**Background**

A maker of moulded and sheet components for toys wants a build-it-yourself walking robot in the form of a ladybug. Children from eight up build it at home, then race and steer it from a phone. The maker moulds, stamps, cuts, machines and finishes parts, assembles in house, and has the usual suppliers of motors, electronics, springs, fasteners and packaging.

**Goals**

- Six legs, and a body that reads as a ladybug with antennae.
- Runs at 0.5 m/s or more on a smooth indoor floor, steers both ways and stays on its feet.
- Plays for 30 minutes on one charge, at a mean draw of 1.85 W from a 3.7 V supply.
- Weighs 40 g.
- Takes commands over Bluetooth, plays sounds, shows lights, and exchanges infrared signals with other toys from any side.
- The child builds it in about an hour, without glue or solder, and with one simple hand tool at most.

**Constraints**

- 50,000 a year.
- The finished toy stays within 150 mm long, 125 mm wide and 95 mm high.
- It charges within two hours from 5 V through a Micro-USB B socket. The plug's grip needs a free space 11 mm wide and 8 mm high.
- The drive and electrics reach the child closed and tested. The battery can be reached only with a tool.
- No wire may cross a moving joint.
- EN 71 and EN 62115 apply.

The designer's answer:

## What 40 g allows

Six feet in two tripods put three on the floor at a time. My parts add up to about 46 g, so I size for 0.45 N, or 0.15 N a foot on average; a tripod's lone middle foot takes about 0.24 N. At 0.5 m/s with strokes of about 20 mm, the legs must make some 25 strokes a second. That rate and the mass decide most of what follows.

The load cases are walking, a toe caught while the motor pulls its most, and a child holding the toy down while it runs.

## Two motors, six legs

| Choice | Options | Decision |
|---|---|---|
| Motors | One per leg; one in all; one per side | Six motors of 2.6 g take 15.6 g of the 40. One motor needs a clutch to steer. One per side steers by speed difference. |
| Drive to three legs | A crank per leg; one crank and a beam | With hips 37 mm apart and wheels on 15 mm centres, separate cranks need at least two idlers between neighbours. One beam replaces them. |
| Joints | Pins; bent plastic sheet; fabric between stiff skins | There are 40 hinge lines, too many pins for a child to fit. Some hinges fold to about 68° over a 0.8 mm gap, a radius of 0.67 mm. A 0.25 mm polyester sheet would strain 0.125/0.67 = 19 %. Fabric's thin fibres strain less, but up to 36,000 bends a charge need an endurance test. |

## Turning a circle into a step

A crank of 3 mm throw carries each beam round a circle. Every leg is an oar with two universal joints 8 mm apart across the body, one on the beam and one on the module. It swings atan(3/8) = 20.6° each way.

A corner toe lies 29.3 mm outside its outer hip, so it strokes 2 × 29.3 × sin 20.6° = 20.6 mm. The corner legs have their outer joint on the module. The middle leg has its outer joint on the beam, so it runs half a turn behind. With the two cranks opposed, this gives the tripods.

The beam must not pitch. A guide at each end, 104 mm apart, has links of 8 and 7 mm with a 3 mm knee between them. A tie rod joins the two knees, which makes two parallelograms in series. A guide's top and bottom hinge lines come at most 17.5 mm apart, against 18 mm of links and knee, so the guides never pull straight.

## The foot as suspension

Each blade is 0.45 mm polyester, about 5.9 mm wide at mid-length and 22 mm free. Its rate is 3EI/L³ = 3 × 3500 × 0.045/22³ ≈ 0.044 N/mm, so it sags 3.4 mm under 0.15 N and 5.4 mm under 0.24 N. A 0.6 mm blade would be 2.4 times as stiff and throw the light body about more.

The price is a low stance. With all six legs level, the feet sag 1.7 mm, but the rivet heads clear the floor by only 1.15 mm. The toy then rests on them, so the toes must droop at least 0.6 mm more before release.

## Torque at the crank

A lone middle leg, whose toe is 37.8 mm from its joint on the module, needs 0.24 N × 37.8 mm × sin 20.6° = 3.2 mN·m. I rate the crank at 5 mN·m and 20 turns a second, which is 0.63 W from a 1.5 W coreless motor. The driver's 1 A limit caps the crank at 15 mN·m, or 5 N at its pin.

A single 25:1 stage from a 10-tooth pinion needs a wheel of 250 teeth, 75 mm across. Two stages of 10 to 50 teeth, module 0.3, fit on 9 mm centres. The motor then turns at 30,000 rpm, against 45,000 free.

At the peak the last mesh carries 15/7.5 = 2 N, about 2/(1.5 × 0.3 × 0.3) = 15 MPa at the tooth root. The 1.5 mm crank shaft overhangs its bearing by 3.95 mm, so it sees 5 × 3.95/0.33 = 60 MPa. Doubled for the knurl, that is still under C10C's fatigue limit of some 150 MPa.

## Pieces and how they are made

| Pieces | Material | Process and what it asks |
|---|---|---|
| Frame | PP | Injection moulded; walls from 0.8 mm, 0.6° draft on the deep ones, slides for rails and ends |
| Gearbox core, two covers | PA6 | Injection moulded; parted so that bores and bearing bosses draw along the shafts |
| Pinion, output gear, crank | Acetal | Injection moulded; gates kept off running faces |
| Compound gear | PA6 | Injection moulded; unlike plastic to both mates |
| Crank shaft | C10C steel | Cold headed with a collar, then knurled |
| Clear cover, lenses | PP | Injection moulded in polished tools |
| Power button | ABS | Injection moulded |
| Linkage skins | PET 0.25 mm | Die-cut flat, bonded in register on both sides of 0.1 mm fabric |
| Stiffeners, tie rods | PET 0.6 mm | Die-cut; the rod's flange folded |
| Drive plates | PET 1 mm | Die-cut |
| Ankles, blades | PET 0.5 and 0.45 mm | Die-cut and folded |
| Shell, face | PP 0.25 mm | Die-cut and rolled |
| Push rivets | PA6 | Moulded lying down, so the mould halves form the wings |
| Hinges | Fabric 0.1 mm | Die-cut |
| Cell tape, speaker pad | Foam | Die-cut |
| Board | FR4 0.6 mm | Etched, its parts reflow-soldered |

Die-cutting suits 50,000 a year because one sheet gives many links in register, and a hinge costs only a gap in the skins.

## Gearbox, cell and board in one module

The motors lie across the body, one above the other, 8.7 mm between axes. Four screws close the gearbox round them, two hang it under the frame, and two hold the clear cover, lenses and board.

The 0.25 Ah cell is taped under the board in a bay with a closed floor. Between the bay and the gearbox, a plain window for the cell's plug would leave about 10 mm open to a child's finger. A 0.8 mm floor, sunk 0.5 mm into the deck, closes it; it passes over the gearbox and clears the plug's socket by 0.3 mm. The cell is rated for 2.5 A lasting; the most the toy draws is 2.2 A.

For infrared, each lens is solid round a hollow 45° cone. Polypropylene reflects totally beyond arcsin(1/1.49) = 42°, so level light from around that end turns up to the receiver. A single emitter beside the receiver would shine mainly one way, so three stand round it, one for each free side. The radio stands toward the front of the board, mostly ahead of the motors, because the cell's foil or a motor close below would cut its range.

Motors, cell, speaker, radio, lamps, infrared parts, switch, connectors, gear pin and screws are bought. Motor leads run inside the covers behind a 0.6 mm guard wall and rise through a slot to the board. Every wire stays inside the module.

## Build order and service

The factory presses pinions and gears, closes the gearbox and presses on the cranks. It stakes the drive plates on the crank pins, then fits cell, board and cover. It also bonds the laminates and ankles.

The child rivets blades to ankles, snaps guides to beams and tie rods, rivets both linkages to the module, and fits face and shell. That takes 30 push rivets in two lengths. The middle hangers' rivets sit in the rail windows, where a straight punch reaches them.

To change the cell, the shell comes off first; whether its rivets release with fine tweezers from below, in the open hoods, is to be tested. Two screws then free the cover and board.

## Check against the brief

| Target | Verdict |
|---|---|
| Six legs, ladybug with antennae | Met; red domed shell, black face with two antennae |
| 0.5 m/s | To be tested; 2 × 20.6 mm × 20/s = 0.82 m/s before slip |
| Steers, stays upright | To be tested; two independent drives and soft feet. Nothing keeps the cranks opposed, and in step they leave only two middle feet down for half of each turn; if it tips, the cranks need sensors |
| 30 minutes at 1.85 W, 3.7 V | To be tested; 0.25 Ah/0.5 A = 30 minutes, with no margin, so an aged cell falls short; if a new one does too, a larger one is needed. At rated torque without pause, 0.8 A gives 19 minutes |
| 40 g | Missed; about 46 g by estimate. Thinner walls would weaken the rails and arms further, and a smaller cell would cut the 30 minutes, so the buyer must agree to 46 g before release |
| Bluetooth, sound, lights, infrared all round | To be tested; the board carries the radio, the speaker, two lamps, two infrared receivers and six emitters, but the radio's range and the infrared's reach on every side need a trial |
| One-hour build, one tool | To be tested; a punch reaches the hangers' rivets, but those of the drive plates go in from inside, by finger |
| 150 × 125 × 95 mm | Met; about 134 × 109 × 84 mm with the legs level. At the top of a step the lowest toe reaches 12 mm further down and sags 5 mm, so the height is at most about 91 mm |
| Charge within two hours | To be tested; 0.23 A should take about 80 minutes |
| Micro-USB, plug space | Met; the shell's notch is over 26 mm wide, and its top is 5.8 mm above the socket's middle, where the grip needs 4 mm |
| Closed drive, battery behind a tool | Met but for the test; the battery is under a screwed cover, and the frame's floor closes the deck under the cell's plug for about 0.3 g. The gaps left round the gearbox's front end are under 2 mm. A running test of each closed module must still be planned |
| No wire across a joint | Met; all wires start and end in the module |
| EN 71, EN 62115 | To be tested, above all sheet edges, pinching at the legs, and heat when stalled or charging |

The weakest places are the side rails and shell arms. I estimate 0.6 of yield at 6 to 7 N, so a hard knock may bend them. Thicker walls would add to a mass that is already over. This stays open: wherever a press or drop trial bends them, they must be thickened.

design.py (build123d, millimetres) builds the pieces and their assembly, and ends with product, the parts list, where each made piece names the folder of its shop programs. Its other words: bodies: what moves as one, the first standing still; joins: how the copies of a body hold; joints: a tree, each at 0 in the pose drawn; stops: copies that meet at the end of a range; loops: pins that close a linkage; couples: gears, screws, belts and cables; cables: drawn only; order: each copy with the way it comes from, and how far; show: about six seconds of the product at work; yearly: how many are made in a year; spec: the ratings, loads, sizes and flows of such a product; drives: what moves each axis; balances: it walks, flies, swims or balances; tolerances: datums, sizes and fits that matter, by piece. Part 1 of 3:

FILE: design.py
"""Fold-together ladybug robot: a drive module, two flexure linkages with three legs each, and a folded shell.
x points to the robot's right, y forward, z up."""
from collections import defaultdict
from functools import cache
from math import acos, atan2, copysign, cos, degrees, hypot, radians, sin, tan

from build123d import *


# ---------------------------------------------------------------- laminate and rivets
# Two polyester skins are bonded flat on one nylon fabric, in register on pins. Each guide, and each beam, hip plate or hanger with its knuckles,
# is then cut out as one blank. The fabric runs through the whole blank; it is listed in lengths of one hinge each, which meet inside the panels
SKIN, CORE = 0.25, 0.1
LAMINATE = 2 * SKIN + CORE
SKIN_OFFSET = (SKIN + CORE) / 2
HALF_GAP = 0.4  # bare fabric on each side of a hinge line
HINGE_LAP, HINGE_RADIUS, BUTT = 3, 0.3, 0.05  # a swing hinge's length of fabric ends HINGE_LAP inside its panels
STRUT = LAMINATE  # stiffeners and tie rods have no hinge; their laminate is one sheet
TAB, TAB_PLAY, BARB, TAB_NOSE, TAB_SLIT, TAB_SPRING = 3, 0.1, 0.55, 3.2, 1.1, 6.5
RIVET_HOLE, RIVET_SHANK, RIVET_BARB = 3, 2.9, 3.7
RIVET_HEAD, RIVET_DOME, RIVET_TIP = 5.8, 1.3, 4.3
RIVET_STEM, RIVET_WING, WING_WIDTH, WING_LENGTH, WING_GAP = 0.8, 0.6, 1.6, 3.6, 0.4
SHORT_GRIP, LONG_GRIP, RIVET_FLOAT = 1.1, 1.8, 0.08

# ---------------------------------------------------------------- linkage
THROW = 3
HIP_Z, HIP_PITCH = 15.5, 37
BEAM_X, OAR_SPAN = 15, 8  # the corner legs' hips lie OAR_SPAN outside the beam, the middle leg's as far inside
OUTER_X, INNER_X = BEAM_X + OAR_SPAN, BEAM_X - OAR_SPAN
OAR = hypot(OAR_SPAN, THROW)  # between a leg's two upright hinges
SWING = degrees(atan2(THROW, OAR_SPAN))
GUIDE_Y, GUIDE_TOP = 52, 30
UPPER_LINK, KNEE, LOWER_LINK = 7, 3, 8
GUIDE_IN, GUIDE_OUT, UPPER_IN, ANCHOR_IN, ANCHOR_OUT = 1.5, 25.8, 5.5, 8.5, 22.3
TIE_X, TIE_TILT, KNEE_BOSS = 20.5, 45, 3.5
TIE_WEB, TIE_FOLD, TIE_FLANGE = 1.5, 0.9, 2
WINDOW_IN, WINDOW_OUT, WINDOW_TOP = 13.8, 22.2, 5.3
GUIDE_GAPS = [[(GUIDE_IN + 1, WINDOW_IN), (WINDOW_OUT, GUIDE_OUT)], [(GUIDE_IN, TIE_X - KNEE_BOSS), (TIE_X + KNEE_BOSS, GUIDE_OUT)],
              [(UPPER_IN, TIE_X - KNEE_BOSS), (TIE_X + KNEE_BOSS, GUIDE_OUT)], [(ANCHOR_IN, ANCHOR_OUT)]]  # where the fabric is bare on each hinge line, from x to x
ANCHOR_RIVET = (17.5, 33.8)  # x, z
HIP_RIVET = (35.5, 32.3)  # y, z
HANGER_RIVET, HANGER_NECK = (-1.5, 31.2), 7  # y, z; raised into the rail's window, where a straight punch reaches it
HIP_HALF, HIP_NECK = 7, 9  # half the width of a hip plate, which is the length of a knuckle; its width behind the rail
BEAM_END = GUIDE_Y - LAMINATE / 2 - 0.05
BEAM_TAB_Z, BEAM_RIVET_Z, BEAM_SHOULDER = -2.8, -2.5, 3.2  # from the hip line
HOOK, HOOK_BARB, HOOK_SPRING = 0.8, 0.4, 4.2  # the sprung lower edge of the beam's tab
STIFFENER_Z, STIFFENER_WIDTH, STIFFENER_TAB = 1.5, 4.6, 2.7
CRANK_Y, CRANK_Z = 15.5, 28
DRIVE_PLATE_WIDTH, DRIVE_PLATE_THICK, DRIVE_SHOULDER = 6.4, 1, 8.3
KEY_LENGTH = 3
STIFFENER_KEYS = (-19, CRANK_Y - DRIVE_SHOULDER + KEY_LENGTH / 2, CRANK_Y + DRIVE_SHOULDER - KEY_LENGTH / 2)  # two lie under the drive plate's shoulders

# ---------------------------------------------------------------- legs (u outward from the outer hinge, v forward)
BLADE = 0.45  # the suspension, 0.044 N/mm at the toe. The laminate's skins shear on their soft core; one thinner sheet is as springy
BLADE_Z, BLADE_ROOT, BLADE_DROOP, BLADE_RADIUS = 2.45, 7.5, 6.6, 10
ANKLE = 0.5
ANKLE_Z = BLADE_Z + BLADE + ANKLE / 2
FOLD_RADIUS, RELIEF = 1.5 * ANKLE, 0.8
KNUCKLE_ARM = 2.3  # the depth of the strip under a lift hinge
WALL_SPLAY, WALL_LENGTH, WALL_TOP = 12, 7, HIP_Z - KNUCKLE_ARM - 0.4
SWING_HINGE = (6, WALL_TOP - 0.2)  # from z to z
LEG_RIVETS = [(4.2, -1.6), (-4, 0.8)]

# ---------------------------------------------------------------- gearbox
MODULE, PINION_TEETH, WHEEL_TEETH, SHIFT, BACKLASH = 0.3, 10, 50, 0.35, 0.08
GEAR_CENTRES = MODULE * (PINION_TEETH + WHEEL_TEETH) / 2
IDLER_Y = CRANK_Y + GEAR_CENTRES
MOTOR_ANGLE = 4 * 360 / WHEEL_TEETH
MOTOR_Y, MOTOR_RISE = IDLER_Y + GEAR_CENTRES * cos(radians(MOTOR_ANGLE)), GEAR_CENTRES * sin(radians(MOTOR_ANGLE))
MOTOR_D, MOTOR_LENGTH, MOTOR_SHAFT, MOTOR_SHAFT_LENGTH = 7, 16.5, 1, 2.15
BOX_RADIUS, BOX_REAR, BOX_FRONT, BOX_WALL = 9, 12.3, 31.5, 0.65
BOX_HALF, BOX_OUT, BOX_PAD, BOX_TAIL, TAIL_RIB = 5.3, 11.3, 11.9, 1, 0.7
MOTOR_SEAT, GUARD_WALL, GUARD_GAP, GATE_ROOM = 2.8, 0.6, 0.3, 3.2
TAIL_X = INNER_X - LAMINATE / 2 - 0.05 - BOX_TAIL
LEAD_Y, LEAD_X, LEAD_SLOT, LEAD_PITCH, LEAD_NOTCH = 35.8, 9.3, 1.4, 0.7, 6
LEAD_D, CELL_LEAD_D = 0.6, 0.9  # 30 and 26 AWG
BOX_SCREWS, BOX_MOUNTS = (5.9, 37.9), (14, 23)
OUTPUT_X, IDLER_X, WHEEL_WIDTH, WHEEL_WEB = 6.3, 8.8, 1.3, 0.8
COLLAR_X, COLLAR_D, COLLAR = OUTPUT_X + WHEEL_WIDTH + 0.2, 2.4, 0.5
SHAFT_D, SHAFT_FROM, SHAFT_TO, SHAFT_CHAMFER, PIN_D, PIN_LENGTH = 1.5, 3.4, 15.2, 0.3, 1, 24
HUB_D, CRANK_FROM, CRANK_TO = 3.8, 12.3, SHAFT_TO  # a flat ram presses the crank flush with its shaft
CRANK_PIN_D, CRANK_PIN, CRANK_HEAD, CRANK_DOME = 2.8, 1.4, 5.4, 0.9
SCREW_D, SCREW_LENGTH, SCREW_HEAD, SCREW_HEAD_HIGH, SCREW_TIP = 1.4, 5, 2.7, 1.16, 1.12  # pan head tapping screw
SCREW_PILOT, SCREW_CLEAR, SCREW_BOSS, SCREW_WELL = 1.1, 1.6, 3, 3.3
PIN_PRESS, SHAFT_PRESS, MOTOR_PRESS, MOTOR_PLAY = 0.03, 0.04, 0.08, 0.1
RUN_PLAY, END_PLAY, LEAD_IN = 0.05, 0.15, 0.2  # bores and teeth are greased

# ---------------------------------------------------------------- frame and clear housing
DRAFT, FRAME_WALL, WALL, SIDE_WALL = 1, 0.8, 0.75, 0.8
DECK_Z, BLOCK_BOTTOM = 38.5, 30.8
BLOCK_IN, BLOCK_OUT, BLOCK_ROUND, END_WALL = 6.9, 23.4, 0.6, 1
BLOCK_WINDOW, BLOCK_WINDOW_AT = (5.4, 8), (19, 46.2)  # lightens each block's roof
BLOCK_END = GUIDE_Y + LAMINATE / 2 + 0.05 + END_WALL
RAIL_THICK, RAIL_BAR, RAIL_LEAN, RAIL_BEVEL, RAIL_SEAT, RAIL_RECESS = 1.3, 1.9, 0.6, 0.5, 1, 6.4  # the bar between the posts is thicker
RAIL = [(-43.5, DECK_Z), (-42.5, BLOCK_BOTTOM), (-40.3, 26.8), (25.5, 18), (43, 26.8), (44, BLOCK_BOTTOM), (44, DECK_Z),
        (31.5, DECK_Z), (24, 23.5), (-27.5, 29.3), (-28, DECK_Z)]
SPINE_HALF, NOTCH_Y = 11.6, 48.6
POCKET_BACK, CROSS_Y = HIP_RIVET[0] - HIP_NECK / 2 - TAB_PLAY, HIP_RIVET[0] + HIP_NECK / 2 + TAB_PLAY  # a hip plate stands between two cross walls
CROSS_WALL, POCKET_BOTTOM, POCKET_RIB = 1.1, 28.2, 1.2
BAR_HALF = POCKET_BACK - CROSS_WALL + 0.2
GIRDER_X, GIRDER_BOTTOM, SEAT_Z = 11.6, 35, CRANK_Z + BOX_RADIUS  # the gearbox lies between the girders, against two seats under the deck
BAY_TO, BAY_BOTTOM, BAY_FLOOR = -6.3, 33, 33.9  # closed below, with 0.6 for the cell to swell
DECK_WINDOWS, DECK_WINDOW_HALF = [(BAY_TO, 10.8), (26.2, CROSS_Y)], 10.7  # from y to y
PLUG_FLOOR = SEAT_Z + 0.2 + FRAME_WALL  # the top of the floor that closes the first window, over the gearbox and under the cell's plug
CELL, CELL_Y, CELL_TAPE = (20.5, 32, 5.3), (BAY_TO - FRAME_WALL - CROSS_Y) / 2, 0.5  # a 502030 pouch with its protection board
BOARD_Z, BOARD_THICK, BOARD_HALF, BOARD_END = 40.3, 0.6, 8, 58.8
RIM_Z = BOARD_Z - 0.15  # the screws clamp only lens, board and cover; all else stops short
HOUSING_SCREW_Y = 45.5
NOSE_Y, NOSE_HALF, SHOULDER_Y, SHOULDER_HALF, WAIST_Y = 60, 7, 53, 16, 41
CUP_Y, CUP_RADIUS, CUP_BOTTOM, CUP_TOP = 53.6, 6.3, 32.2, 36.5
CONE_Y, CONE_RADIUS = 54.2, 4.4
ROOF_Z, ROOF_CHAMFER, EAVES_Z = 46.2, 0.9, 42.6
HUMP_Y, HUMP_HALF, HUMP_Z, HUMP_RIB = -47, 12, 49, 0.6
VENT, VENT_PITCH, VENTS, DRIVER_Y = (12, 1.4), 2.4, 23, 12  # over the speaker and the motor driver
ARM_ROOT, ARM_WIDTH, ARM_RIB, HOOD_BACK, HOOD_WIDTH, HOOD_GAP, HOOD_FLATS = 4.6, 7, 5.4, 5.6, 6.6, 0.1, 1.2
LUG_FROM, LUG_PLAY, LUG_HORN, LUG_Z = 0.5, 0.25, 1.6, 41.3
USB_WIDTH, USB_HEIGHT, USB_DEPTH, USB_Y = 7.5, 2.5, 5, -59.5  # micro USB B receptacle
SPEAKER_Y, SPEAKER_D, SPEAKER_THICK, SPEAKER_PAD = -14, 13, 2.4, (4.5, 2)
BUTTON, BUTTON_D, BUTTON_FLANGE, BUTTON_PLAY = (5, -44.7), 4, 5.4, 0.25  # under the tail, where a finger comes up between the rear legs
BUTTON_Z, WELL, WELL_FLOOR = 31.2, 5.8, BAY_BOTTOM + FRAME_WALL
SWITCH, PLUNGER_D, SWITCH_TRAVEL = (4.2, 3.2, 2.5), 2.2, 0.25
RADIO, RADIO_Y, LAMP, LAMP_AT = (8, 8, 1), 38.5, (2, 1.2, 0.8), (7, 54)  # the lamps shine up behind the face
RECEIVER, EMITTER, EMITTER_OUT = (4, 4, 0.8), (2, 1.2, 0.8), 3  # over each lens's cone, with an emitter for each free side
MOTOR_PLUG, CELL_PLUG_Y, SPEAKER_PLUG_Y = (4.3, 3.2), 1.6, -2.4
# Width, height, back and mouth of the socket; width and end of its plug; pitch.
LEAD_PLUG = (4.2, 1.4, -2, 2.3, 3.2, 2.6, 1.2)  # JST ACH, mated from above
CELL_PLUG = (8.2, 2, -2.8, 3.3, 6.4, 5.3, 1.5)  # Molex Pico-Lock, mated along the board

# ---------------------------------------------------------------- shell and face
SHEET = 0.25
CROWN_Z, CROWN_PITCH = 79.4, 9
CROWN = [(9.5, -21.5), (19.5, -1), (12.5, 21)]  # the roots of the three darts on each side
SEAM_HEADING = [-64, 4, 70.5]
# Each petal turns down from the crown (radius, angle); its wings curl toward the seams (dart, start from it, lean, radius, angle).
PETALS = [(11, 53.5, [(0, 4.4, 13, 25, 32)]),
          (10, 56, [(0, 1.5, 32, 99, 16.5), (1, 1.5, 0, 44, 16.5)]),
          (12, 45.5, [(1, 3.2, 30, 38, 20.5), (2, 3.5, 0, 70, 25)]),
          (30, 38.5, [])]
# Along each seam, seen from above: (from, edge of the petal behind, edge of the petal ahead, petal whose tab dives under).
SEAMS = [[(-0.6, -0.15, 0.15, None), (25, 0.5, 0.8, None), (33, -0.6, -0.3, None), (35.6, -1.1, 0.1, 0), (39.6, -0.1, 1.1, 1)],
         [(-0.6, -0.15, 0.15, None), (19.7, -0.8, -0.5, None), (24.9, 0.3, 0.6, None), (28.8, -0.1, 1.1, 1), (31.8, -1.1, 0.1, 0)],
         [(-0.6, -0.15, 0.15, None)]]
SEAM_TAB_ANGLE, SEAM_TAB_RADIUS, SEAM_TAB_LENGTH = 50, 0.6, 3
RIM = [(-70, 38), (-58, 37.6), (-30, 38.2), (0, 40.5), (25, 40.6), (48, 41.3), (60, 42)]  # y, z
TAIL_NOTCH = [(13.4, 48), (18.5, 43.9), (23.2, 40.2), (28, 37)]  # x, z
BROW = [(0, 45), (17, 45), (20, 42.6), (24.5, 42.6), (31, 49.5), (33, 50.5), (36, 49.5), (44, 47)]  # the front edge, under the face
SHELL_RIVETS = [(-30.5, 44.5), (31.3, 46.6)]  # y, z
FACE_TOP, FACE_SLOPE, FACE_FLAT, FACE_RADIUS = (42.5, 66.5), 47, 5, 49  # each cheek lies on the shell's rim, beside its rivet
FACE_CHIN = [(0, 41), (16, 38.6), (29, 32.2), (37, 24.8), (41.3, 17.5)]  # x, down the slope
FACE_CHEEK = [(41.2, 15.8), (35.5, 9.9), (27.5, 4.9), (18.9, 1.9)]
ANTENNA_OUT, ANTENNA_IN = [(18.9, 1.9), (21.9, -11), (25, -19)], [(22.2, -20.3), (18.4, -13.2), (12.7, 1.3)]
ANTENNA_TIP, ANTENNA_OVAL = (25, -22.9), (4.2, 5)
FACE_RIVET = (34.3, 17.3)
FACE_TAB_HALF, FACE_TAB_ANGLE, FACE_TAB_LENGTH = 4.4, 85, 4

X, Y, Z = Vector(1, 0, 0), Vector(0, 1, 0), Vector(0, 0, 1)
STANDING = (Align.CENTER, Align.CENTER, Align.MIN)
SIDES = {1: "right", -1: "left"}


def moved(plane, *steps):
    """The plane after shifts and turns in its own axes."""
    place = plane.location
    for step in steps:
        place = place * step
    return Plane(place)


def polygon(points):
    """A face through the points, whichever way round they run."""
    area = sum(a[0] * b[1] - b[0] * a[1] for a, b in zip(points, points[1:] + points[:1]))
    with BuildSketch() as outline:
        Polygon(*(points if area > 0 else points[::-1]), align=None)
    return outline.sketch


def both_sides(points):
    """The right half of an outline, continued round the left."""
    return points + [(-x, y) for x, y in points[::-1] if x]


def span(x0, x1, y0, y1):
    return polygon([(x0, y0), (x1, y0), (x1, y1), (x0, y1)])


def past_fold(edge, radius, angle):
    """The plane beyond a fold. The fold starts at the x axis of edge, and a positive angle turns up toward its z."""
    rise = radius if angle > 0 else -radius
    return moved(edge, Pos(0, 0, rise), Rot(angle, 0, 0), Pos(0, 0, -rise))


def fold_axis(edge, radius, angle):
    way = 1 if angle > 0 else -1
    return Axis(edge.origin + edge.z_dir * radius * way, edge.x_dir * way)


def fold(edge, x0, x1, radius, angle, thick):
    """Adds a fold from x0 to x1 to the part being built, and gives the plane beyond it."""
    section = moved(edge, Rot(90, 0, 0)) * span(x0, x1, -thick / 2, thick / 2)
    revolve(section, fold_axis(edge, radius, angle), abs(angle))
    return past_fold(edge, radius, angle)


def flat(plane, sketch, thick):
    """Adds a flat of sheet about the plane to the part being built."""
    extrude(plane.offset(-thick / 2) * sketch, thick, dir=plane.z_dir)


def sheet_piece(sketch, thick=SKIN):
    with BuildPart() as piece:
        flat(Plane.XY, sketch, thick)
    return piece.part


# ================================================================ guides
def barbed_tab(at, way):
    """Adds a split arrowhead to the sketch; it stands on a shoulder at 'at' and points along x (way 1) or against it."""
    neck = LAMINATE + 0.15
    half = [(-1, TAB / 2), (neck, TAB / 2), (neck, TAB / 2 + BARB), (neck + 0.5, TAB / 2 + BARB), (neck + TAB_NOSE, TAB / 2 - 0.3)]
    place = Pos(*at) * Rot(0, 0, 90 - 90 * way)
    add(place * polygon(half + [(x, -y) for x, y in half[::-1]]))
    add(place * SlotOverall(2 * TAB_SPRING, TAB_SLIT, mode=Mode.PRIVATE), mode=Mode.SUBTRACT)


@cache
def anchor_outline():
    """Its top and its outer edge lie against the roof and the wall of the frame's block."""
    x, z = ANCHOR_RIVET[0], ANCHOR_RIVET[1] - GUIDE_TOP
    top = DECK_Z - FRAME_WALL - TAB_PLAY - GUIDE_TOP
    with BuildSketch() as outline:
        add(polygon([(ANCHOR_IN, HALF_GAP), (ANCHOR_OUT, HALF_GAP), (ANCHOR_OUT, top), (ANCHOR_IN + 2, top), (ANCHOR_IN, 3)]))
        fillet(outline.vertices().group_by(Axis.Y)[-1], 0.6)
        with Locations((x, z)):
            Circle(RIVET_HOLE / 2, mode=Mode.SUBTRACT)
    return outline.sketch


@cache
def upper_link_outline():
    top = UPPER_LINK - HALF_GAP
    return polygon([(UPPER_IN, HALF_GAP), (TIE_X - KNEE_BOSS, HALF_GAP), (TIE_X - 1.8, 2.3), (TIE_X + 1.6, 2.3), (TIE_X + KNEE_BOSS, HALF_GAP),
                    (GUIDE_OUT, HALF_GAP), (GUIDE_OUT, 1.5), (23.8, 3.6), (23.2, top), (UPPER_IN, top)])


@cache
def knee_outline():
    with BuildSketch() as outline:
        add(span(GUIDE_IN, GUIDE_OUT, HALF_GAP, KNEE - HALF_GAP))
        with Locations((TIE_X, KNEE / 2)):
            RegularPolygon(2.6, 8, major_radius=False, rotation=22.5)
            Rectangle(TAB + 2 * TAB_PLAY, STRUT + 2 * TAB_PLAY, rotation=TIE_TILT, mode=Mode.SUBTRACT)
    return outline.sketch


@cache
def lower_link_outline():
    top = LOWER_LINK - HALF_GAP
    with BuildSketch() as outline:
        add(polygon([(GUIDE_IN + 1, HALF_GAP), (GUIDE_OUT, HALF_GAP), (GUIDE_OUT, top), (TIE_X + KNEE_BOSS, top), (TIE_X + 1.8, top - 1.1),
                     (TIE_X - 1.8, top - 1.1), (TIE_X - KNEE_BOSS, top), (GUIDE_IN, top), (GUIDE_IN, top - 1.5), (GUIDE_IN + 1.8, 3.5)]))
        with Locations(((WINDOW_IN + WINDOW_OUT) / 2, 0)):
            RectangleRounded(WINDOW_OUT - WINDOW_IN, 2 * WINDOW_TOP, 1.8, mode=Mode.SUBTRACT)
    return outline.sketch


@cache
def end_plate_outline():
    with BuildSketch() as outline:
        add(polygon([(GUIDE_IN + 1, -HALF_GAP), (GUIDE_IN + 1, -2), (6.5, -2.6), (13.8, -5.8), (17.5, -6.2), (GUIDE_OUT, -2), (GUIDE_OUT, -HALF_GAP)]))
        fillet(outline.vertices().filter_by_position(Axis.Y, -7, -1), 1.2)
        with Locations(((WINDOW_IN + WINDOW_OUT) / 2, 0)):
            RectangleRounded(WINDOW_OUT - WINDOW_IN - 1.2, 7.2, 1.5)
        with Locations((BEAM_X, BEAM_TAB_Z)):
            Rectangle(LAMINATE + 2 * TAB_PLAY, TAB + 2 * TAB_PLAY, mode=Mode.SUBTRACT)
        with Locations((BEAM_X + LAMINATE / 2 + STIFFENER_TAB, STIFFENER_Z)):
            Rectangle(TAB + 2 * TAB_PLAY, STRUT + 2 * TAB_PLAY, mode=Mode.SUBTRACT)
    return outline.sketch


def make_anchor_skin():
    return sheet_piece(anchor_outline())


def make_upper_link_skin():
    return sheet_piece(upper_link_outline())


def make_knee_skin():
    return sheet_piece(knee_outline())


def make_lower_link_skin():
    return sheet_piece(lower_link_outline())


def make_end_plate_skin():
    return sheet_piece(end_plate_outline())


def guide_angles(stroke):
    """How far the lower link leans aft and the upper link forward, with the beam at mid height and 'stroke' ahead of its middle."""
    drop = GUIDE_TOP - HIP_Z - KNEE
    chord, tilt = hypot(drop, stroke), degrees(atan2(stroke, drop))
    corner = lambda near, far: degrees(acos((near ** 2 + chord ** 2 - far ** 2) / (2 * near * chord)))
    return corner(LOWER_LINK, UPPER_LINK) + tilt, corner(UPPER_LINK, LOWER_LINK) - tilt


def hinge_fabric(x0, x1, angle):
    """Adds the bare fabric across a hinge gap. The hinge line is the x axis."""
    run = HINGE_RADIUS * tan(radians(abs(angle)) / 2)
    flat(Plane.XY, span(x0, x1, -HALF_GAP, -run), CORE)
    fold(Plane(-run * Y), x0, x1, HINGE_RADIUS, angle, CORE)
    flat(moved(Plane.XY, Rot(angle, 0, 0)), span(x0, x1, run, HALF_GAP), CORE)


def make_guide_core(level, side):
    """The fabric of one of a guide's four hinges, counted from below. It reaches to the middle of the links on both sides."""
    lower, upper = guide_angles(-side * THROW)
    angle = side * (lower, -lower, -upper, upper)[level]
    panels = [(end_plate_outline(), 0), (lower_link_outline(), LOWER_LINK), (knee_outline(), KNEE), (upper_link_outline(), UPPER_LINK), (anchor_outline(), 0)]
    (below, below_length), (above, above_length) = panels[level:level + 2]
    below = Pos(0, -below_length) * below & span(0, 30, BUTT - below_length / 2 if below_length else -20, -HALF_GAP)
    above = above & span(0, 30, HALF_GAP, above_length / 2 - BUTT if above_length else 20)
    with BuildPart() as core:
        flat(Plane.XY, below, CORE)
        for x0, x1 in GUIDE_GAPS[level]:
            hinge_fabric(x0, x1, angle)
        flat(moved(Plane.XY, Rot(angle, 0, 0)), above, CORE)
    return core.part


# ================================================================ beam
@cache
def beam_outline():
    """Along the body (x), and up from the hip line (y). An end plate lies on each shoulder, held below by the beam's hook and above by the stiffener's barbs."""
    low, high, neck = BEAM_TAB_Z - TAB / 2, BEAM_TAB_Z + TAB / 2, BEAM_END + LAMINATE + 0.1
    end = [(BEAM_END - 3, 2), (BEAM_END - 1.5, BEAM_SHOULDER), (BEAM_END, BEAM_SHOULDER), (BEAM_END, high), (neck + 1.4, high), (neck + 2, high - 0.7),
           (neck + 2, low + 0.2), (neck + 0.5, low - HOOK_BARB), (neck, low - HOOK_BARB), (neck, low), (46.3, low)]
    with BuildSketch() as outline:
        with BuildLine():
            Polyline((-28.3, -2), (-28.3, HALF_GAP), (-45.3, HALF_GAP), *[(-x, y) for x, y in end[::-1]], (-47, 2))
            ThreePointArc((-47, 2), (-37, 5.3), (-27, 3.3))
            Line((-27, 3.3), (-15, 3.3))
            ThreePointArc((-15, 3.3), (-2, 5), (11, 3.3))
            Line((11, 3.3), (27, 3.3))
            ThreePointArc((27, 3.3), (35, 5.3), (43.5, 2))
            Polyline((43.5, 2), *end, (45.3, HALF_GAP), (28, HALF_GAP), (28, -3.3), (25, -5.8), (8.3, -5.8), (8.3, HALF_GAP), (-9.7, HALF_GAP), (-9.7, -2))
            ThreePointArc((-9.7, -2), (-19, -7), (-28.3, -2))
        make_face()
        with Locations(*[(way * BEAM_END, low + HOOK + TAB_SLIT / 2) for way in (1, -1)]):
            SlotOverall(2 * HOOK_SPRING, TAB_SLIT, mode=Mode.SUBTRACT)
        with Locations((CRANK_Y, BEAM_RIVET_Z)):
            Circle(RIVET_HOLE / 2, mode=Mode.SUBTRACT)
        with Locations(*[(y, STIFFENER_Z) for y in STIFFENER_KEYS]):
            Rectangle(KEY_LENGTH + 2 * TAB_PLAY, STRUT + TAB_PLAY, mode=Mode.SUBTRACT)
    return outline.sketch


def make_beam_skin():
    return sheet_piece(beam_outline())


def make_stiffener():
    """Along the body (x), and outward from the beam's face (y)."""
    with BuildSketch() as outline:
        add(span(-BEAM_END, BEAM_END, 0, STIFFENER_WIDTH))
        with Locations(*[(y, 0) for y in STIFFENER_KEYS]):
            Rectangle(KEY_LENGTH, 2 * LAMINATE + 1)
        with Locations((CRANK_Y, 0)):
            Rectangle(DRIVE_PLATE_WIDTH + 2 * TAB_PLAY, 2 * (DRIVE_PLATE_THICK + 2 * TAB_PLAY), mode=Mode.SUBTRACT)
        for way in (1, -1):
            barbed_tab((way * BEAM_END, STIFFENER_TAB), way)
    return sheet_piece(outline.sketch, STRUT)


def make_tie_rod():
    """It ties a side's two knees and so keeps the beam level. It is pushed with 1.3 N at the most."""
    flange, neck = BEAM_END - TAB_SPRING - 1.5, TAB / 2 + 0.2
    end = [(BEAM_END - TAB_SPRING, neck), (BEAM_END - 4.5, neck), (BEAM_END - 1.5, 2.1), (BEAM_END, 2.1)]
    with BuildSketch() as outline:
        add(polygon(both_sides([(flange + 0.6, TIE_FOLD), *end, *[(x, -y) for x, y in end[::-1]], (flange - 5, -TIE_WEB)])))
        for way in (1, -1):
            barbed_tab((way * BEAM_END, 0), way)
    with BuildPart() as rod:
        flat(Plane.XY, outline.sketch, STRUT)
        flat(fold(Plane(TIE_FOLD * Y), -flange, flange, 1.5 * STRUT, 90, STRUT), polygon(both_sides([(flange, 0), (flange - 5, TIE_FLANGE)])), STRUT)
    return rod.part


def make_drive_plate():
    """From the crank pin at its origin down to the rivet in the beam. Its shoulders stand on the stiffener, so that it can't swing about the rivet."""
    reach, shoulder = CRANK_Z - HIP_Z - BEAM_RIVET_Z, HIP_Z + STIFFENER_Z + STRUT / 2 + 0.05 - CRANK_Z
    with BuildSketch() as outline:
        with Locations((0, -reach / 2)):
            SlotCenterToCenter(reach, DRIVE_PLATE_WIDTH, rotation=90)
        add(polygon(both_sides([(DRIVE_SHOULDER, shoulder), (DRIVE_SHOULDER, shoulder + 1), (DRIVE_PLATE_WIDTH / 2, shoulder + 3.5)])))
        with Locations((0, 0), (0, -reach)):
            Circle(RIVET_HOLE / 2, mode=Mode.SUBTRACT)
    return sheet_piece(outline.sketch, DRIVE_PLATE_THICK)


# ================================================================ hips and legs
@cache
def hip_plate_outline():
    """x points toward the nearer end of the body. Its neck stands between two ribs of the rail."""
    y, z = HIP_RIVET[0] - HIP_PITCH, HIP_RIVET[1] - HIP_Z
    back, front = y - HIP_NECK / 2, y + HIP_NECK / 2
    with BuildSketch() as outline:
        add(polygon([(-HIP_HALF, HALF_GAP), (HIP_HALF, HALF_GAP), (front, 10), (front, z + 4.6), (back, z + 4.6), (back, 10)]))
        fillet(outline.vertices().group_by(Axis.Y)[-1], 0.6)
        with Locations((y, z)):
            Circle(RIVET_HOLE / 2, mode=Mode.SUBTRACT)
    return outline.sketch


@cache
def hanger_outline():
    """Its neck stands between two ribs on the gearbox cover's tail."""
    y, z = HANGER_RIVET[0], HANGER_RIVET[1] - HIP_Z
    back, front = y - HANGER_NECK / 2, y + HANGER_NECK / 2
    with BuildSketch() as outline:
        add(polygon([(-HIP_HALF, HALF_GAP), (HIP_HALF, HALF_GAP), (HIP_HALF, 2.5), (front, 7), (front, z + 3), (back, z + 3), (back, 7), (-HIP_HALF, 2.5)]))
        fillet(outline.vertices().group_by(Axis.Y)[-1], 0.6)
        with Locations((y, z)):
            Circle(RIVET_HOLE / 2, mode=Mode.SUBTRACT)
    return outline.sketch


@cache
def knuckle_outline():
    """Its origin is the crossing of the lift hinge (x) and the swing hinge (y)."""
    foot, wide = SWING_HINGE[0] - HIP_Z - 0.3, HALF_GAP + HINGE_LAP
    return polygon([(-HIP_HALF, -HALF_GAP), (-HIP_HALF, -1.7), (-3, -KNUCKLE_ARM), (HALF_GAP, -KNUCKLE_ARM), (HALF_GAP, foot), (wide, foot), (HIP_HALF, -5.5), (HIP_HALF, -HALF_GAP)])


def make_hip_plate_skin():
    return sheet_piece(hip_plate_outline())


def make_hanger_skin():
    return sheet_piece(hanger_outline())


def make_knuckle_skin():
    return sheet_piece(knuckle_outline())


def facing(sketch, way):
    """The sketch, turned over about its y axis if way is -1."""
    return sketch if way > 0 else mirror(sketch, Plane.YZ)


def make_lift_hinge(row, on_beam):
    """The fabric of a lift hinge, in its knuckle's axes: it fills the knuckle up to the swing hinge's, and above it a third of the beam, a hip plate or a hanger."""
    way = 1 if bool(row) != on_beam else -1
    if on_beam:
        aft, fore = [(row + end / 2) * (HIP_PITCH - 8) - end * BUTT + end * HIP_PITCH * (end == row) for end in (-1, 1)]
        carrier = Pos(-row * HIP_PITCH, 0) * (beam_outline() & span(aft, fore, -20, 20))
    else:
        carrier = facing(hip_plate_outline(), row) if row else hanger_outline()
    with BuildPart() as fabric:
        flat(Plane.XY, knuckle_outline() - span(0, HALF_GAP + HINGE_LAP + 2 * BUTT, -20, SWING_HINGE[1] - HIP_Z + 2 * BUTT), CORE)
        flat(Plane.XY, span(0.2 - HIP_HALF, HIP_HALF - 0.2, -HALF_GAP, HALF_GAP), CORE)
        flat(Plane.XY, facing(carrier, way), CORE)
    return fabric.part


def make_swing_hinge(angle):
    half = (SWING_HINGE[1] - SWING_HINGE[0]) / 2
    with BuildPart() as strip:
        flat(Plane.XY, span(-half, half, -HALF_GAP - HINGE_LAP, -HALF_GAP), CORE)
        hinge_fabric(-half, half, angle)
        flat(moved(Plane.XY, Rot(angle, 0, 0)), span(-half, half, HALF_GAP, HALF_GAP + HINGE_LAP), CORE)
    return strip.part


def wall_outline():
    """It covers a swing hinge's fabric on the ankle: from the hinge along the wall (x), at the height of the leg (y)."""
    return span(HALF_GAP, HALF_GAP + HINGE_LAP + 0.2, SWING_HINGE[0] - 0.3, WALL_TOP)


def make_wall_skin():
    return sheet_piece(wall_outline())


def heading(angle):
    return Vector(cos(radians(angle)), sin(radians(angle)), 0)


def upright(origin, along):
    """An upright plane with x along the heading and y up."""
    return Plane(origin, x_dir=along, z_dir=along.cross(Z))


@cache
def make_right_ankle():
    """One blank: the floor, the inner wall, and a gusset that carries the outer wall with its rivet flap. The folds are hot-formed."""
    base = ANKLE_Z + FOLD_RADIUS
    outer = upright(Vector(), heading(WALL_SPLAY - 90)).offset((ANKLE + CORE) / 2)
    inner = upright(-OAR * X, heading(90 - WALL_SPLAY)).offset((ANKLE + CORE) / 2)
    corner = outer.from_local_coords((WALL_LENGTH, 0, 0))
    run = FOLD_RADIUS * tan(radians(90 + WALL_SPLAY) / 2)
    gusset = upright(corner.Y * Y, X)
    gusset_from, gusset_to = -5.5, corner.X - run
    floor_edge = [inner.from_local_coords((x, 0, FOLD_RADIUS)) for x in (HALF_GAP, WALL_LENGTH)]
    with BuildPart() as ankle:
        floor = polygon([(gusset_from, corner.Y + FOLD_RADIUS), (gusset_to - RELIEF, corner.Y + FOLD_RADIUS), (-0.9, 0), (-0.4, 3.6), (-3, 5),
                         *[(p.X, p.Y) for p in floor_edge[::-1]], (-7.4, -2.5)])
        flat(Plane(ANKLE_Z * Z), floor, ANKLE)
        fold(moved(inner, Pos(0, base, 0), Rot(0, 0, 180)), -WALL_LENGTH, -HALF_GAP, FOLD_RADIUS, 90, ANKLE)
        flat(inner, span(HALF_GAP, WALL_LENGTH, base, WALL_TOP), ANKLE)
        fold(moved(gusset, Pos(0, base, 0), Rot(0, 0, 180)), RELIEF - gusset_to, -gusset_from, FOLD_RADIUS, -90, ANKLE)
        flat(gusset, polygon([(gusset_from, base), (gusset_to - RELIEF, base), (gusset_to, base + RELIEF), (gusset_to, WALL_TOP), (gusset_to - 0.4, WALL_TOP)]), ANKLE)
        fold(moved(gusset, Pos(gusset_to, 0, 0), Rot(0, 0, -90)), -WALL_TOP, -base - RELIEF, FOLD_RADIUS, -90 - WALL_SPLAY, ANKLE)
        wall_to = WALL_LENGTH - run
        flat(outer, polygon([(HALF_GAP, base), (wall_to - RELIEF, base), (wall_to, base + RELIEF), (wall_to, WALL_TOP), (HALF_GAP, WALL_TOP)]), ANKLE)
        flap = fold(moved(outer, Pos(0, base, 0), Rot(0, 0, 180)), RELIEF - wall_to, -HALF_GAP, FOLD_RADIUS, -90, ANKLE)
        flat(flap, polygon([(RELIEF - wall_to, 0), (-HALF_GAP, 0), (-HALF_GAP, 0.6), (0.9, 1.4), (0.9, 5), (-2, 6.8), (-4.6, 5.6), (RELIEF - wall_to, 3)]), ANKLE)
        with Locations(*[(u, v, ANKLE_Z) for u, v in LEG_RIVETS]):
            Cylinder(RIVET_HOLE / 2, ANKLE, mode=Mode.SUBTRACT)
    return ankle.part


def make_left_ankle():
    return mirror(make_right_ankle(), Plane.YZ)


@cache
def make_right_blade():
    with BuildSketch() as root:
        add(polygon([(-7.2, -1.8), (-4.5, -3.4), (1.5, -5), (5.5, -4.8), (BLADE_ROOT, -2), (BLADE_ROOT, 4.8), (-6.4, 4.4)]))
        with Locations(*LEG_RIVETS):
            Circle(RIVET_HOLE / 2, mode=Mode.SUBTRACT)
    with BuildSketch() as toe:  # x across, aft positive; y outward from the fold
        add(polygon([(2, 0), (1.2, 0.8), (2.2, 3), (-0.2, 10), (-0.3, 20.8), (-5.7, 20.8), (-6.3, 2.6), (-4.8, 0)]))
        fillet(toe.vertices().group_by(Axis.Y)[-1], 2)
    middle = Plane((BLADE_Z + BLADE / 2) * Z)
    with BuildPart() as blade:
        flat(middle, root.sketch, BLADE)
        beyond = fold(moved(middle, Pos(BLADE_ROOT, 0, 0), Rot(0, 0, -90)), -4.8, 2, BLADE_RADIUS, -BLADE_DROOP, BLADE)
        flat(beyond, toe.sketch, BLADE)
    return blade.part


def make_left_blade():
    return mirror(make_right_blade(), Plane.YZ)


def make_rivet(grip):
    """The head bears on z = 0. The shank runs on as a stem, from whose tip two wings spring back and catch behind the sheets."""
    head, shank, barb = RIVET_HEAD / 2, RIVET_SHANK / 2, RIVET_BARB / 2
    stem, root, top = RIVET_STEM / 2, -grip - WING_LENGTH, WING_GAP - grip
    with BuildPart() as rivet:
        with BuildSketch(Plane.XZ):
            with BuildLine():
                Polyline((0, RIVET_DOME), (0, -grip - RIVET_TIP), (0.9, -grip - RIVET_TIP), (shank, root), (barb, -grip - 0.3), (barb, -grip),
                         (shank, -grip), (shank, 0), (head, 0), (head, 0.45))
                TangentArc((0, RIVET_DOME), (head, 0.45), tangent=(1, 0))
            make_face()
        revolve(axis=Axis.Z)
        fillet(rivet.edges().filter_by(GeomType.CIRCLE).filter_by_position(Axis.Z, 0.4, 0.5), 0.35)
        for way in (1, -1):
            raised(span(-head, head, way * WING_WIDTH / 2, way * head), -grip, -grip - RIVET_TIP, 0, Mode.SUBTRACT)
            slot = [(stem, top), (head, top), (head, -grip), (barb - RIVET_WING, -grip), (shank - RIVET_WING, root), (stem, root)]
            extrude(Plane.XZ * polygon([(way * x, z) for x, z in slot]), head, both=True, mode=Mode.SUBTRACT)
    return rivet.part


# ================================================================ gearbox; the pieces' z is the robot's x
@cache
def gear_outline(teeth, shift):
    """Involute teeth of 20 degrees; one points along x. The backlash comes off the wheel."""
    pitch = MODULE * teeth / 2
    base, root, tip = pitch * cos(radians(20)), pitch - MODULE * (1.25 - shift), pitch + MODULE * (1 + shift)
    involute = lambda a: degrees(tan(a) - a)
    thick = 90 / teeth + degrees((shift * MODULE * tan(radians(20)) - (BACKLASH / 2 if shift < 0 else 0)) / pitch)
    half = lambda r: thick + involute(radians(20)) - involute(acos(min(base / r, 1)))
    at = lambda r, a: heading(a) * r
    low = max(root, base)
    with BuildSketch() as tooth:
        with BuildLine():
            for way in (-1, 1):
                ThreePointArc(*[at(r, way * half(r)) for r in (low, (low + tip) / 2, tip)])
            Line(at(tip, -half(tip)), at(tip, half(tip)))
            Polyline(at(low, -half(low)), at(root - 0.2, -half(low)), at(root - 0.2, half(low)), at(low, half(low)))
        make_face()
    with BuildSketch() as outline:
        Circle(root)
        with PolarLocations(0, teeth):
            add(tooth.sketch)
    return outline.sketch


def tube(centres, diameter, z0, z1, draft=DRAFT, mode=Mode.ADD):
    """Round bosses or holes along z in the part being built. They have their diameter at z0 and narrow toward z1; a negative draft widens them."""
    change = 2 * abs(z1 - z0) * tan(radians(draft))
    low, high = (diameter, diameter - change) if z1 > z0 else (diameter - change, diameter)
    with Locations(*[(x, y, (z0 + z1) / 2) for x, y in centres]):
        if draft:
            Cone(low / 2, high / 2, abs(z1 - z0), mode=mode)
        else:
            Cylinder(diameter / 2, abs(z1 - z0), mode=mode)


def raised(sketch, z0, z1, draft=DRAFT, mode=Mode.ADD):
    """The sketch, drawn from z0 to z1 with draft, in the part being built."""
    way = Z if z1 > z0 else -Z
    faces = [face if face.normal_at().dot(way) > 0 else -face for face in (Pos(0, 0, z0) * sketch).faces()]
    extrude(faces, abs(z1 - z0), dir=way, taper=draft, mode=mode)


def lead_in(centres, diameter, z, way, mode=Mode.SUBTRACT):
    """Chamfers the mouths at z of bores that run on up (way 1) or down."""
    tube(centres, diameter + 2 * LEAD_IN, z, z + way * 1.5 * LEAD_IN, 45, mode)


AXIS = [(0, 0)]
WHEEL_RIM = MODULE * WHEEL_TEETH / 2 - 1.4
WHEEL_WINDOWS, WHEEL_WINDOW_D = [tuple(heading(turn) * (WHEEL_RIM - 1.8))[:2] for turn in range(30, 360, 60)], 3.2


def tip_radius(teeth, shift):
    return MODULE * (teeth / 2 + 1 + shift)


def make_pinion():
    """A flat ram presses it flush with the end of the motor's shaft."""
    face = IDLER_X - 0.2
    with BuildPart() as pinion:
        raised(gear_outline(PINION_TEETH, SHIFT), face, MOTOR_LENGTH / 2 + MOTOR_SHAFT_LENGTH, 0)
        tube(AXIS, MOTOR_SHAFT - PIN_PRESS, 0, BOX_OUT, 0, Mode.SUBTRACT)
        lead_in(AXIS, MOTOR_SHAFT - PIN_PRESS, face, 1)
    return pinion.part


def make_compound_gear():
    with BuildPart() as gear:
        raised(gear_outline(WHEEL_TEETH, -SHIFT), IDLER_X, IDLER_X + WHEEL_WIDTH, 0)
        tube(AXIS, 2 * WHEEL_RIM, IDLER_X + WHEEL_WIDTH, IDLER_X + WHEEL_WEB, 0, Mode.SUBTRACT)
        tube(AXIS, PIN_D + 4, IDLER_X, IDLER_X + WHEEL_WIDTH, 0)
        raised(gear_outline(PINION_TEETH, SHIFT), BOX_HALF + END_PLAY, IDLER_X, 0)
        tube(AXIS, PIN_D + RUN_PLAY, 0, BOX_OUT, 0, Mode.SUBTRACT)
        lead_in(AXIS, PIN_D + RUN_PLAY, BOX_HALF + END_PLAY, 1)
        tube(WHEEL_WINDOWS, WHEEL_WINDOW_D, 0, BOX_OUT, 0, Mode.SUBTRACT)
    return gear.part


def make_output_gear():
    """It goes on from the shaft's inner end, up to the collar."""
    with BuildPart() as gear:
        raised(gear_outline(WHEEL_TEETH, -SHIFT), OUTPUT_X, COLLAR_X, 0)
        tube(AXIS, 2 * WHEEL_RIM, OUTPUT_X, COLLAR_X - WHEEL_WEB, 0, Mode.SUBTRACT)
        tube(AXIS, HUB_D, OUTPUT_X + WHEEL_WIDTH, BOX_HALF + END_PLAY, 0)
        tube(AXIS, SHAFT_D - SHAFT_PRESS, 0, BOX_OUT, 0, Mode.SUBTRACT)
        lead_in(AXIS, SHAFT_D - SHAFT_PRESS, COLLAR_X, -1)
        tube(WHEEL_WINDOWS, WHEEL_WINDOW_D, 0, BOX_OUT, 0, Mode.SUBTRACT)
    return gear.part


def make_crank_shaft():
    """Knurled under the output gear and the crank. The force that presses the crank on goes through the collar and the gear's hub into the core's boss."""
    with BuildPart() as shaft:
        tube(AXIS, SHAFT_D, SHAFT_FROM, SHAFT_TO, 0)
        chamfer(shaft.edges().filter_by(GeomType.CIRCLE), SHAFT_CHAMFER)
        tube(AXIS, COLLAR_D, COLLAR_X, COLLAR_X + COLLAR, 0)
    return shaft.part


def crank_body(pin_length):
    with BuildPart() as crank:
        tube(AXIS, HUB_D, CRANK_TO, CRANK_FROM)
        with BuildSketch(Plane.XY.offset(CRANK_TO)):
            SlotCenterPoint((THROW / 2, 0), (THROW, 0), HUB_D)
        extrude(amount=-1.4)
        tube([(THROW, 0)], CRANK_PIN_D, CRANK_TO, CRANK_TO + pin_length, 0)
        tube(AXIS, SHAFT_D - SHAFT_PRESS, 0, CRANK_TO, 0, Mode.SUBTRACT)
        lead_in(AXIS, SHAFT_D - SHAFT_PRESS, CRANK_FROM, 1)
    return crank.part


def make_crank():
    """The pin's end is heat-staked to a dome, under which the drive plate runs free."""
    under = CRANK_TO + CRANK_PIN
    with BuildPart() as crank:
        add(crank_body(CRANK_PIN))
        with BuildSketch(Plane((THROW, 0, under), x_dir=X, z_dir=-Y)):
            with BuildLine():
                Polyline((0, CRANK_DOME), (0, 0), (CRANK_HEAD / 2, 0), (CRANK_HEAD / 2, 0.3))
                TangentArc((0, CRANK_DOME), (CRANK_HEAD / 2, 0.3), tangent=(1, 0))
            make_face()
        revolve(axis=Axis((THROW, 0, 0), Z))
    return crank.part


def gearbox_outline(inset=0):
    with BuildSketch() as outline:
        SlotCenterPoint(((BOX_REAR + BOX_FRONT) / 2, 0), (BOX_FRONT, 0), 2 * (BOX_RADIUS - inset))
    return outline.sketch


MOTOR_SEATS = [(MOTOR_Y, MOTOR_RISE), (MOTOR_Y, -MOTOR_RISE)]
BOX_SCREW_SEATS = [(y, 0) for y in BOX_SCREWS]
WEB_WINDOWS = [(CRANK_Y - 5.2, -3.2), ((CRANK_Y + IDLER_Y) / 2, -4.5)]
BOX_PILOT_Z, MOUNT_DEPTH = BOX_PAD - 0.8, SCREW_LENGTH - (DECK_Z - SEAT_Z) + 0.5


def make_gearbox_core():
    """A web and a rim that carry both motors, the gear pin and the inner ends of the crank shafts. Ribs centre each motor, and glue between them holds it."""
    bores = (([(IDLER_Y, 0)], PIN_D - PIN_PRESS), ([(CRANK_Y, 0)], SHAFT_D + RUN_PLAY))
    with BuildPart() as core:
        raised(gearbox_outline(), 0, BOX_HALF, 0.6)
        raised(gearbox_outline(BOX_WALL + 0.05), BOX_WALL / 2, BOX_HALF, -0.6, Mode.SUBTRACT)
        tube(WEB_WINDOWS, 5, 0, BOX_WALL, 0, Mode.SUBTRACT)
        tube(MOTOR_SEATS, MOTOR_D + 1.7, 0, MOTOR_SEAT, 0.6)
        tube([(IDLER_Y, 0)], PIN_D + 1.7, 0, BOX_HALF, 0.6)
        tube([(CRANK_Y, 0)], SHAFT_D + 1.8, 0, BOX_HALF, 0.6)
        tube(BOX_SCREW_SEATS, SCREW_BOSS, 0, BOX_PILOT_Z, 0.6)
        for y, rim in zip(BOX_SCREWS, (BOX_REAR - BOX_RADIUS + 0.5, BOX_FRONT + BOX_RADIUS - 0.5)):
            raised(span(y, rim, -0.5, 0.5), 0, BOX_HALF, 0.6)
        tube(BOX_SCREW_SEATS, SCREW_PILOT, BOX_PILOT_Z, 0, 0.6, Mode.SUBTRACT)
        tube(MOTOR_SEATS, MOTOR_D + 0.2, 0, BOX_HALF, -0.6, Mode.SUBTRACT)
        with Locations(*MOTOR_SEATS), PolarLocations((MOTOR_D - MOTOR_PRESS + 0.8) / 2, 6):
            Cylinder(0.4, MOTOR_SEAT, align=STANDING)  # crush ribs
        for centres, diameter in bores:
            lead_in(centres, diameter, BOX_HALF, -1)
        mirror(about=Plane.XY)
        with Locations(*[Plane((y, BOX_RADIUS - 0.3, 0), x_dir=X, z_dir=-Y) for y in BOX_MOUNTS]):
            Cylinder(SCREW_BOSS / 2, MOUNT_DEPTH + BOX_WALL - 0.3, align=STANDING)
            with Locations((0, 0, -0.3)):
                Cylinder(SCREW_PILOT / 2, MOUNT_DEPTH, align=STANDING, mode=Mode.SUBTRACT)
        for centres, diameter in bores:
            tube(centres, diameter, -BOX_OUT, BOX_OUT, 0, Mode.SUBTRACT)
    return core.part


def gear_guard():
    """A wall round the front of the compound wheel and the pinion. It keeps the leads from the teeth, and its edge is the end stop of both motors."""
    with BuildSketch() as guard:
        for wall, mode in ((GUARD_WALL, Mode.ADD), (0, Mode.SUBTRACT)):
            for centre, radius in (((IDLER_Y, 0), tip_radius(WHEEL_TEETH, -SHIFT)), (MOTOR_SEATS[0], tip_radius(PINION_TEETH, SHIFT))):
                with Locations(centre):
                    Circle(radius + GUARD_GAP + wall, mode=mode)
        add(span(MOTOR_Y - 2.5, LEAD_Y, -BOX_RADIUS, BOX_RADIUS), mode=Mode.INTERSECT)
    return guard.sketch


def lead_slot(side):
    """The room of the slot in a cover's top. It is open to the rim, so that the leads are laid in it."""
    with BuildPart() as slot:
        raised(span(LEAD_Y - LEAD_SLOT / 2, LEAD_Y + LEAD_SLOT / 2, side * (BOX_RADIUS - 2.5), side * BOX_RADIUS), BOX_HALF, BOX_OUT - BOX_WALL, 3)
    return slot.part


def tail_outline(side):
    back, low, high = HANGER_RIVET[0] - HANGER_NECK / 2 - TAB_PLAY - TAIL_RIB, HIP_Z + 8 - CRANK_Z, HANGER_RIVET[1] + 3 - CRANK_Z
    return span(back, BOX_REAR - 4, side * low, side * high)

def make_gearbox_cover(side):
    """Its y points up on the right side and down on the left. The tail takes the middle leg's hanger between two ribs."""
    ceiling, pin_end, thrust = BOX_OUT - BOX_WALL, PIN_LENGTH / 2 + 0.3, COLLAR_X + COLLAR + END_PLAY
    y, neck, wheel_face = HANGER_RIVET[0], HANGER_NECK / 2 + TAB_PLAY, IDLER_X + WHEEL_WIDTH + END_PLAY
    with BuildPart() as cover:
        raised(tail_outline(side), TAIL_X, TAIL_X + BOX_TAIL, 0)
        for way in (1, -1):
            raised(tail_outline(side) & span(y + way * neck, y + way * (neck + TAIL_RIB) + (way > 0), -BOX_RADIUS, BOX_RADIUS), TAIL_X, INNER_X + 0.8, 0)
        tube([(y, side * (HANGER_RIVET[1] - CRANK_Z))], RIVET_HOLE, 0, BOX_OUT, 0, Mode.SUBTRACT)
        raised(gearbox_outline(), BOX_HALF, BOX_OUT, 0.6)
        raised(gearbox_outline(BOX_WALL), BOX_HALF, ceiling, 0.6, Mode.SUBTRACT)
        tube(BOX_SCREW_SEATS, SCREW_BOSS + 1.6, BOX_OUT, BOX_PAD, 0)
        tube(MOTOR_SEATS[:1], GATE_ROOM + 1.5, BOX_OUT, BOX_PAD, 0)
        tube(MOTOR_SEATS[:1], GATE_ROOM, ceiling, BOX_PILOT_Z, 0, Mode.SUBTRACT)  # clears the gate on the pinion's face
        tube([(CRANK_Y, 0)], SHAFT_D + 1.5, thrust, BOX_PAD, 0)  # the crank's bearing
        tube([(IDLER_Y, 0)], 2 * tip_radius(WHEEL_TEETH, -SHIFT) + 0.3, thrust, ceiling, 0, Mode.SUBTRACT)
        tube([(IDLER_Y, 0)], PIN_D + 1.5, wheel_face, pin_end + BOX_WALL, 0)
        raised(gear_guard(), ceiling, MOTOR_LENGTH / 2 + MOTOR_PLAY, 0)
        with BuildSketch(Plane.XY.offset(ceiling)), Locations(*BOX_SCREW_SEATS):  # the core's bosses locate the cover across, and the gear pin along
            SlotCenterToCenter(0.3, SCREW_BOSS - 0.15)
        extrude(amount=BOX_PILOT_Z - ceiling, mode=Mode.SUBTRACT)
        tube(BOX_SCREW_SEATS, SCREW_CLEAR, 0, BOX_PAD, 0, Mode.SUBTRACT)
        for centres, diameter, mouth, end in (([(IDLER_Y, 0)], PIN_D + RUN_PLAY, wheel_face, pin_end), ([(CRANK_Y, 0)], SHAFT_D + RUN_PLAY, thrust, BOX_PAD)):
            tube(centres, diameter, mouth, end, 0, Mode.SUBTRACT)
            lead_in(centres, diameter, mouth, 1)
        add(lead_slot(side), mode=Mode.SUBTRACT)
    return cover.part


def make_motor():
    with BuildPart() as can:
        tube(AXIS, MOTOR_D, -MOTOR_LENGTH / 2, MOTOR_LENGTH / 2, 0)
        chamfer(can.edges().filter_by(GeomType.CIRCLE), 0.3)
        tube(AXIS, MOTOR_SHAFT + 0.06, -MOTOR_LENGTH / 2 + 2, MOTOR_LENGTH / 2, 0, Mode.SUBTRACT)
    return can.part


def make_motor_shaft():
    with BuildPart() as shaft:
        tube(AXIS, MOTOR_SHAFT, -MOTOR_LENGTH / 2 + 2.1, MOTOR_LENGTH / 2 + MOTOR_SHAFT_LENGTH, 0)
    return shaft.part


def make_gear_pin():
    with BuildPart() as pin:
        tube(AXIS, PIN_D, 0, PIN_LENGTH, 0)
        chamfer(pin.edges().filter_by(GeomType.CIRCLE), 0.1)
    return pin.part


def make_screw():
    with BuildPart() as screw:
        tube(AXIS, SCREW_HEAD, 0, SCREW_HEAD_HIGH, 0)
        fillet(screw.edges().group_by(Axis.Z)[-1], 0.6)
        tube(AXIS, SCREW_D, SCREW_TIP - SCREW_LENGTH, 0, 0)
        with Locations((0, 0, -SCREW_LENGTH)):
            Cone(0.15, SCREW_D / 2, SCREW_TIP, align=STANDING)
        with Locations((0, 0, SCREW_HEAD_HIGH)), PolarLocations(0, 2, angular_range=180):
            Box(SCREW_D, 0.3, SCREW_HEAD_HIGH, mode=Mode.SUBTRACT)
    return screw.part


# ================================================================ frame and clear housing
RAIL_PLANE = moved(Plane((BLOCK_OUT, 0, DECK_Z), x_dir=Y, z_dir=X), Rot(-RAIL_LEAN, 0, 0), Pos(0, -DECK_Z, 0))  # the rail's inner face
HOUSING_SCREWS = [(0, HOUSING_SCREW_Y), (0, -HOUSING_SCREW_Y)]
BOARD_POST, SPRUE_POST = [(x, sum(BOX_MOUNTS) / 2) for x in (0, BOARD_HALF + 1.2)]


def end_block():
    """The hollow block at the front right corner, in which a guide's anchor is riveted."""
    under = DECK_Z - FRAME_WALL
    with BuildPart() as block:
        raised(span(BLOCK_IN, BLOCK_OUT + 1, CROSS_Y + 0.4, BLOCK_END + 1), DECK_Z, BLOCK_BOTTOM, RAIL_LEAN)
        split(bisect_by=RAIL_PLANE, keep=Keep.BOTTOM)
        split(bisect_by=Plane.XZ.offset(-BLOCK_END), keep=Keep.TOP)
        fillet(block.faces().sort_by(Axis.Y)[-1].edges().sort_by(Axis.X)[1:], BLOCK_ROUND)
        raised(span(BLOCK_IN + FRAME_WALL + 0.2, BLOCK_OUT - FRAME_WALL - 0.2, CROSS_Y - 1, BLOCK_END - END_WALL), under, BLOCK_BOTTOM, -RAIL_LEAN, Mode.SUBTRACT)
        extrude(Plane.YZ * polygon([(CROSS_Y, under), (CROSS_Y, BLOCK_BOTTOM), (NOTCH_Y + 1, BLOCK_BOTTOM), (NOTCH_Y - 2, under)]), BEAM_X, dir=X, mode=Mode.SUBTRACT)
        with BuildSketch(Plane.XY.offset(under)), Locations(BLOCK_WINDOW_AT):
            RectangleRounded(*BLOCK_WINDOW, 1)
        extrude(amount=FRAME_WALL, mode=Mode.SUBTRACT)
        raised(span(BLOCK_IN + 0.2, BLOCK_IN + 3, BLOCK_END - 0.7, BLOCK_END + 0.4), DECK_Z, BLOCK_BOTTOM, 0)
        with Locations(Plane((ANCHOR_RIVET[0], BLOCK_END, ANCHOR_RIVET[1]), z_dir=Y)):
            Cylinder(RIVET_HOLE / 2, 2 * END_WALL + 1, mode=Mode.SUBTRACT)
    return block.part


def cross_wall(y, outline):
    """A wall across the frame from y forward; its outline is in x and z."""
    with BuildPart() as wall:
        raised(span(-1, BLOCK_OUT + 1, y, y + CROSS_WALL), DECK_Z, POCKET_BOTTOM, RAIL_LEAN)
        extrude(Plane.XZ.offset(-y) * polygon(outline), 2, both=True, mode=Mode.INTERSECT)
    return wall.part


def side_rail():
    """The right rail, bevelled along its window and its lower edge."""
    with BuildPart() as rail:
        extrude(RAIL_PLANE * polygon(RAIL), RAIL_THICK, dir=RAIL_PLANE.z_dir)
        chamfer(rail.faces().sort_by(Axis.X)[-1].edges().filter_by_position(Axis.Z, 0, DECK_Z - 1), RAIL_BEVEL)
    return rail.part


def well_outline(wall=0):
    """The well in which the power button slides."""
    return Pos(*BUTTON) * span(-WELL / 2 - wall, WELL / 2 + wall, -WELL / 2 - wall, WELL / 2 + wall)
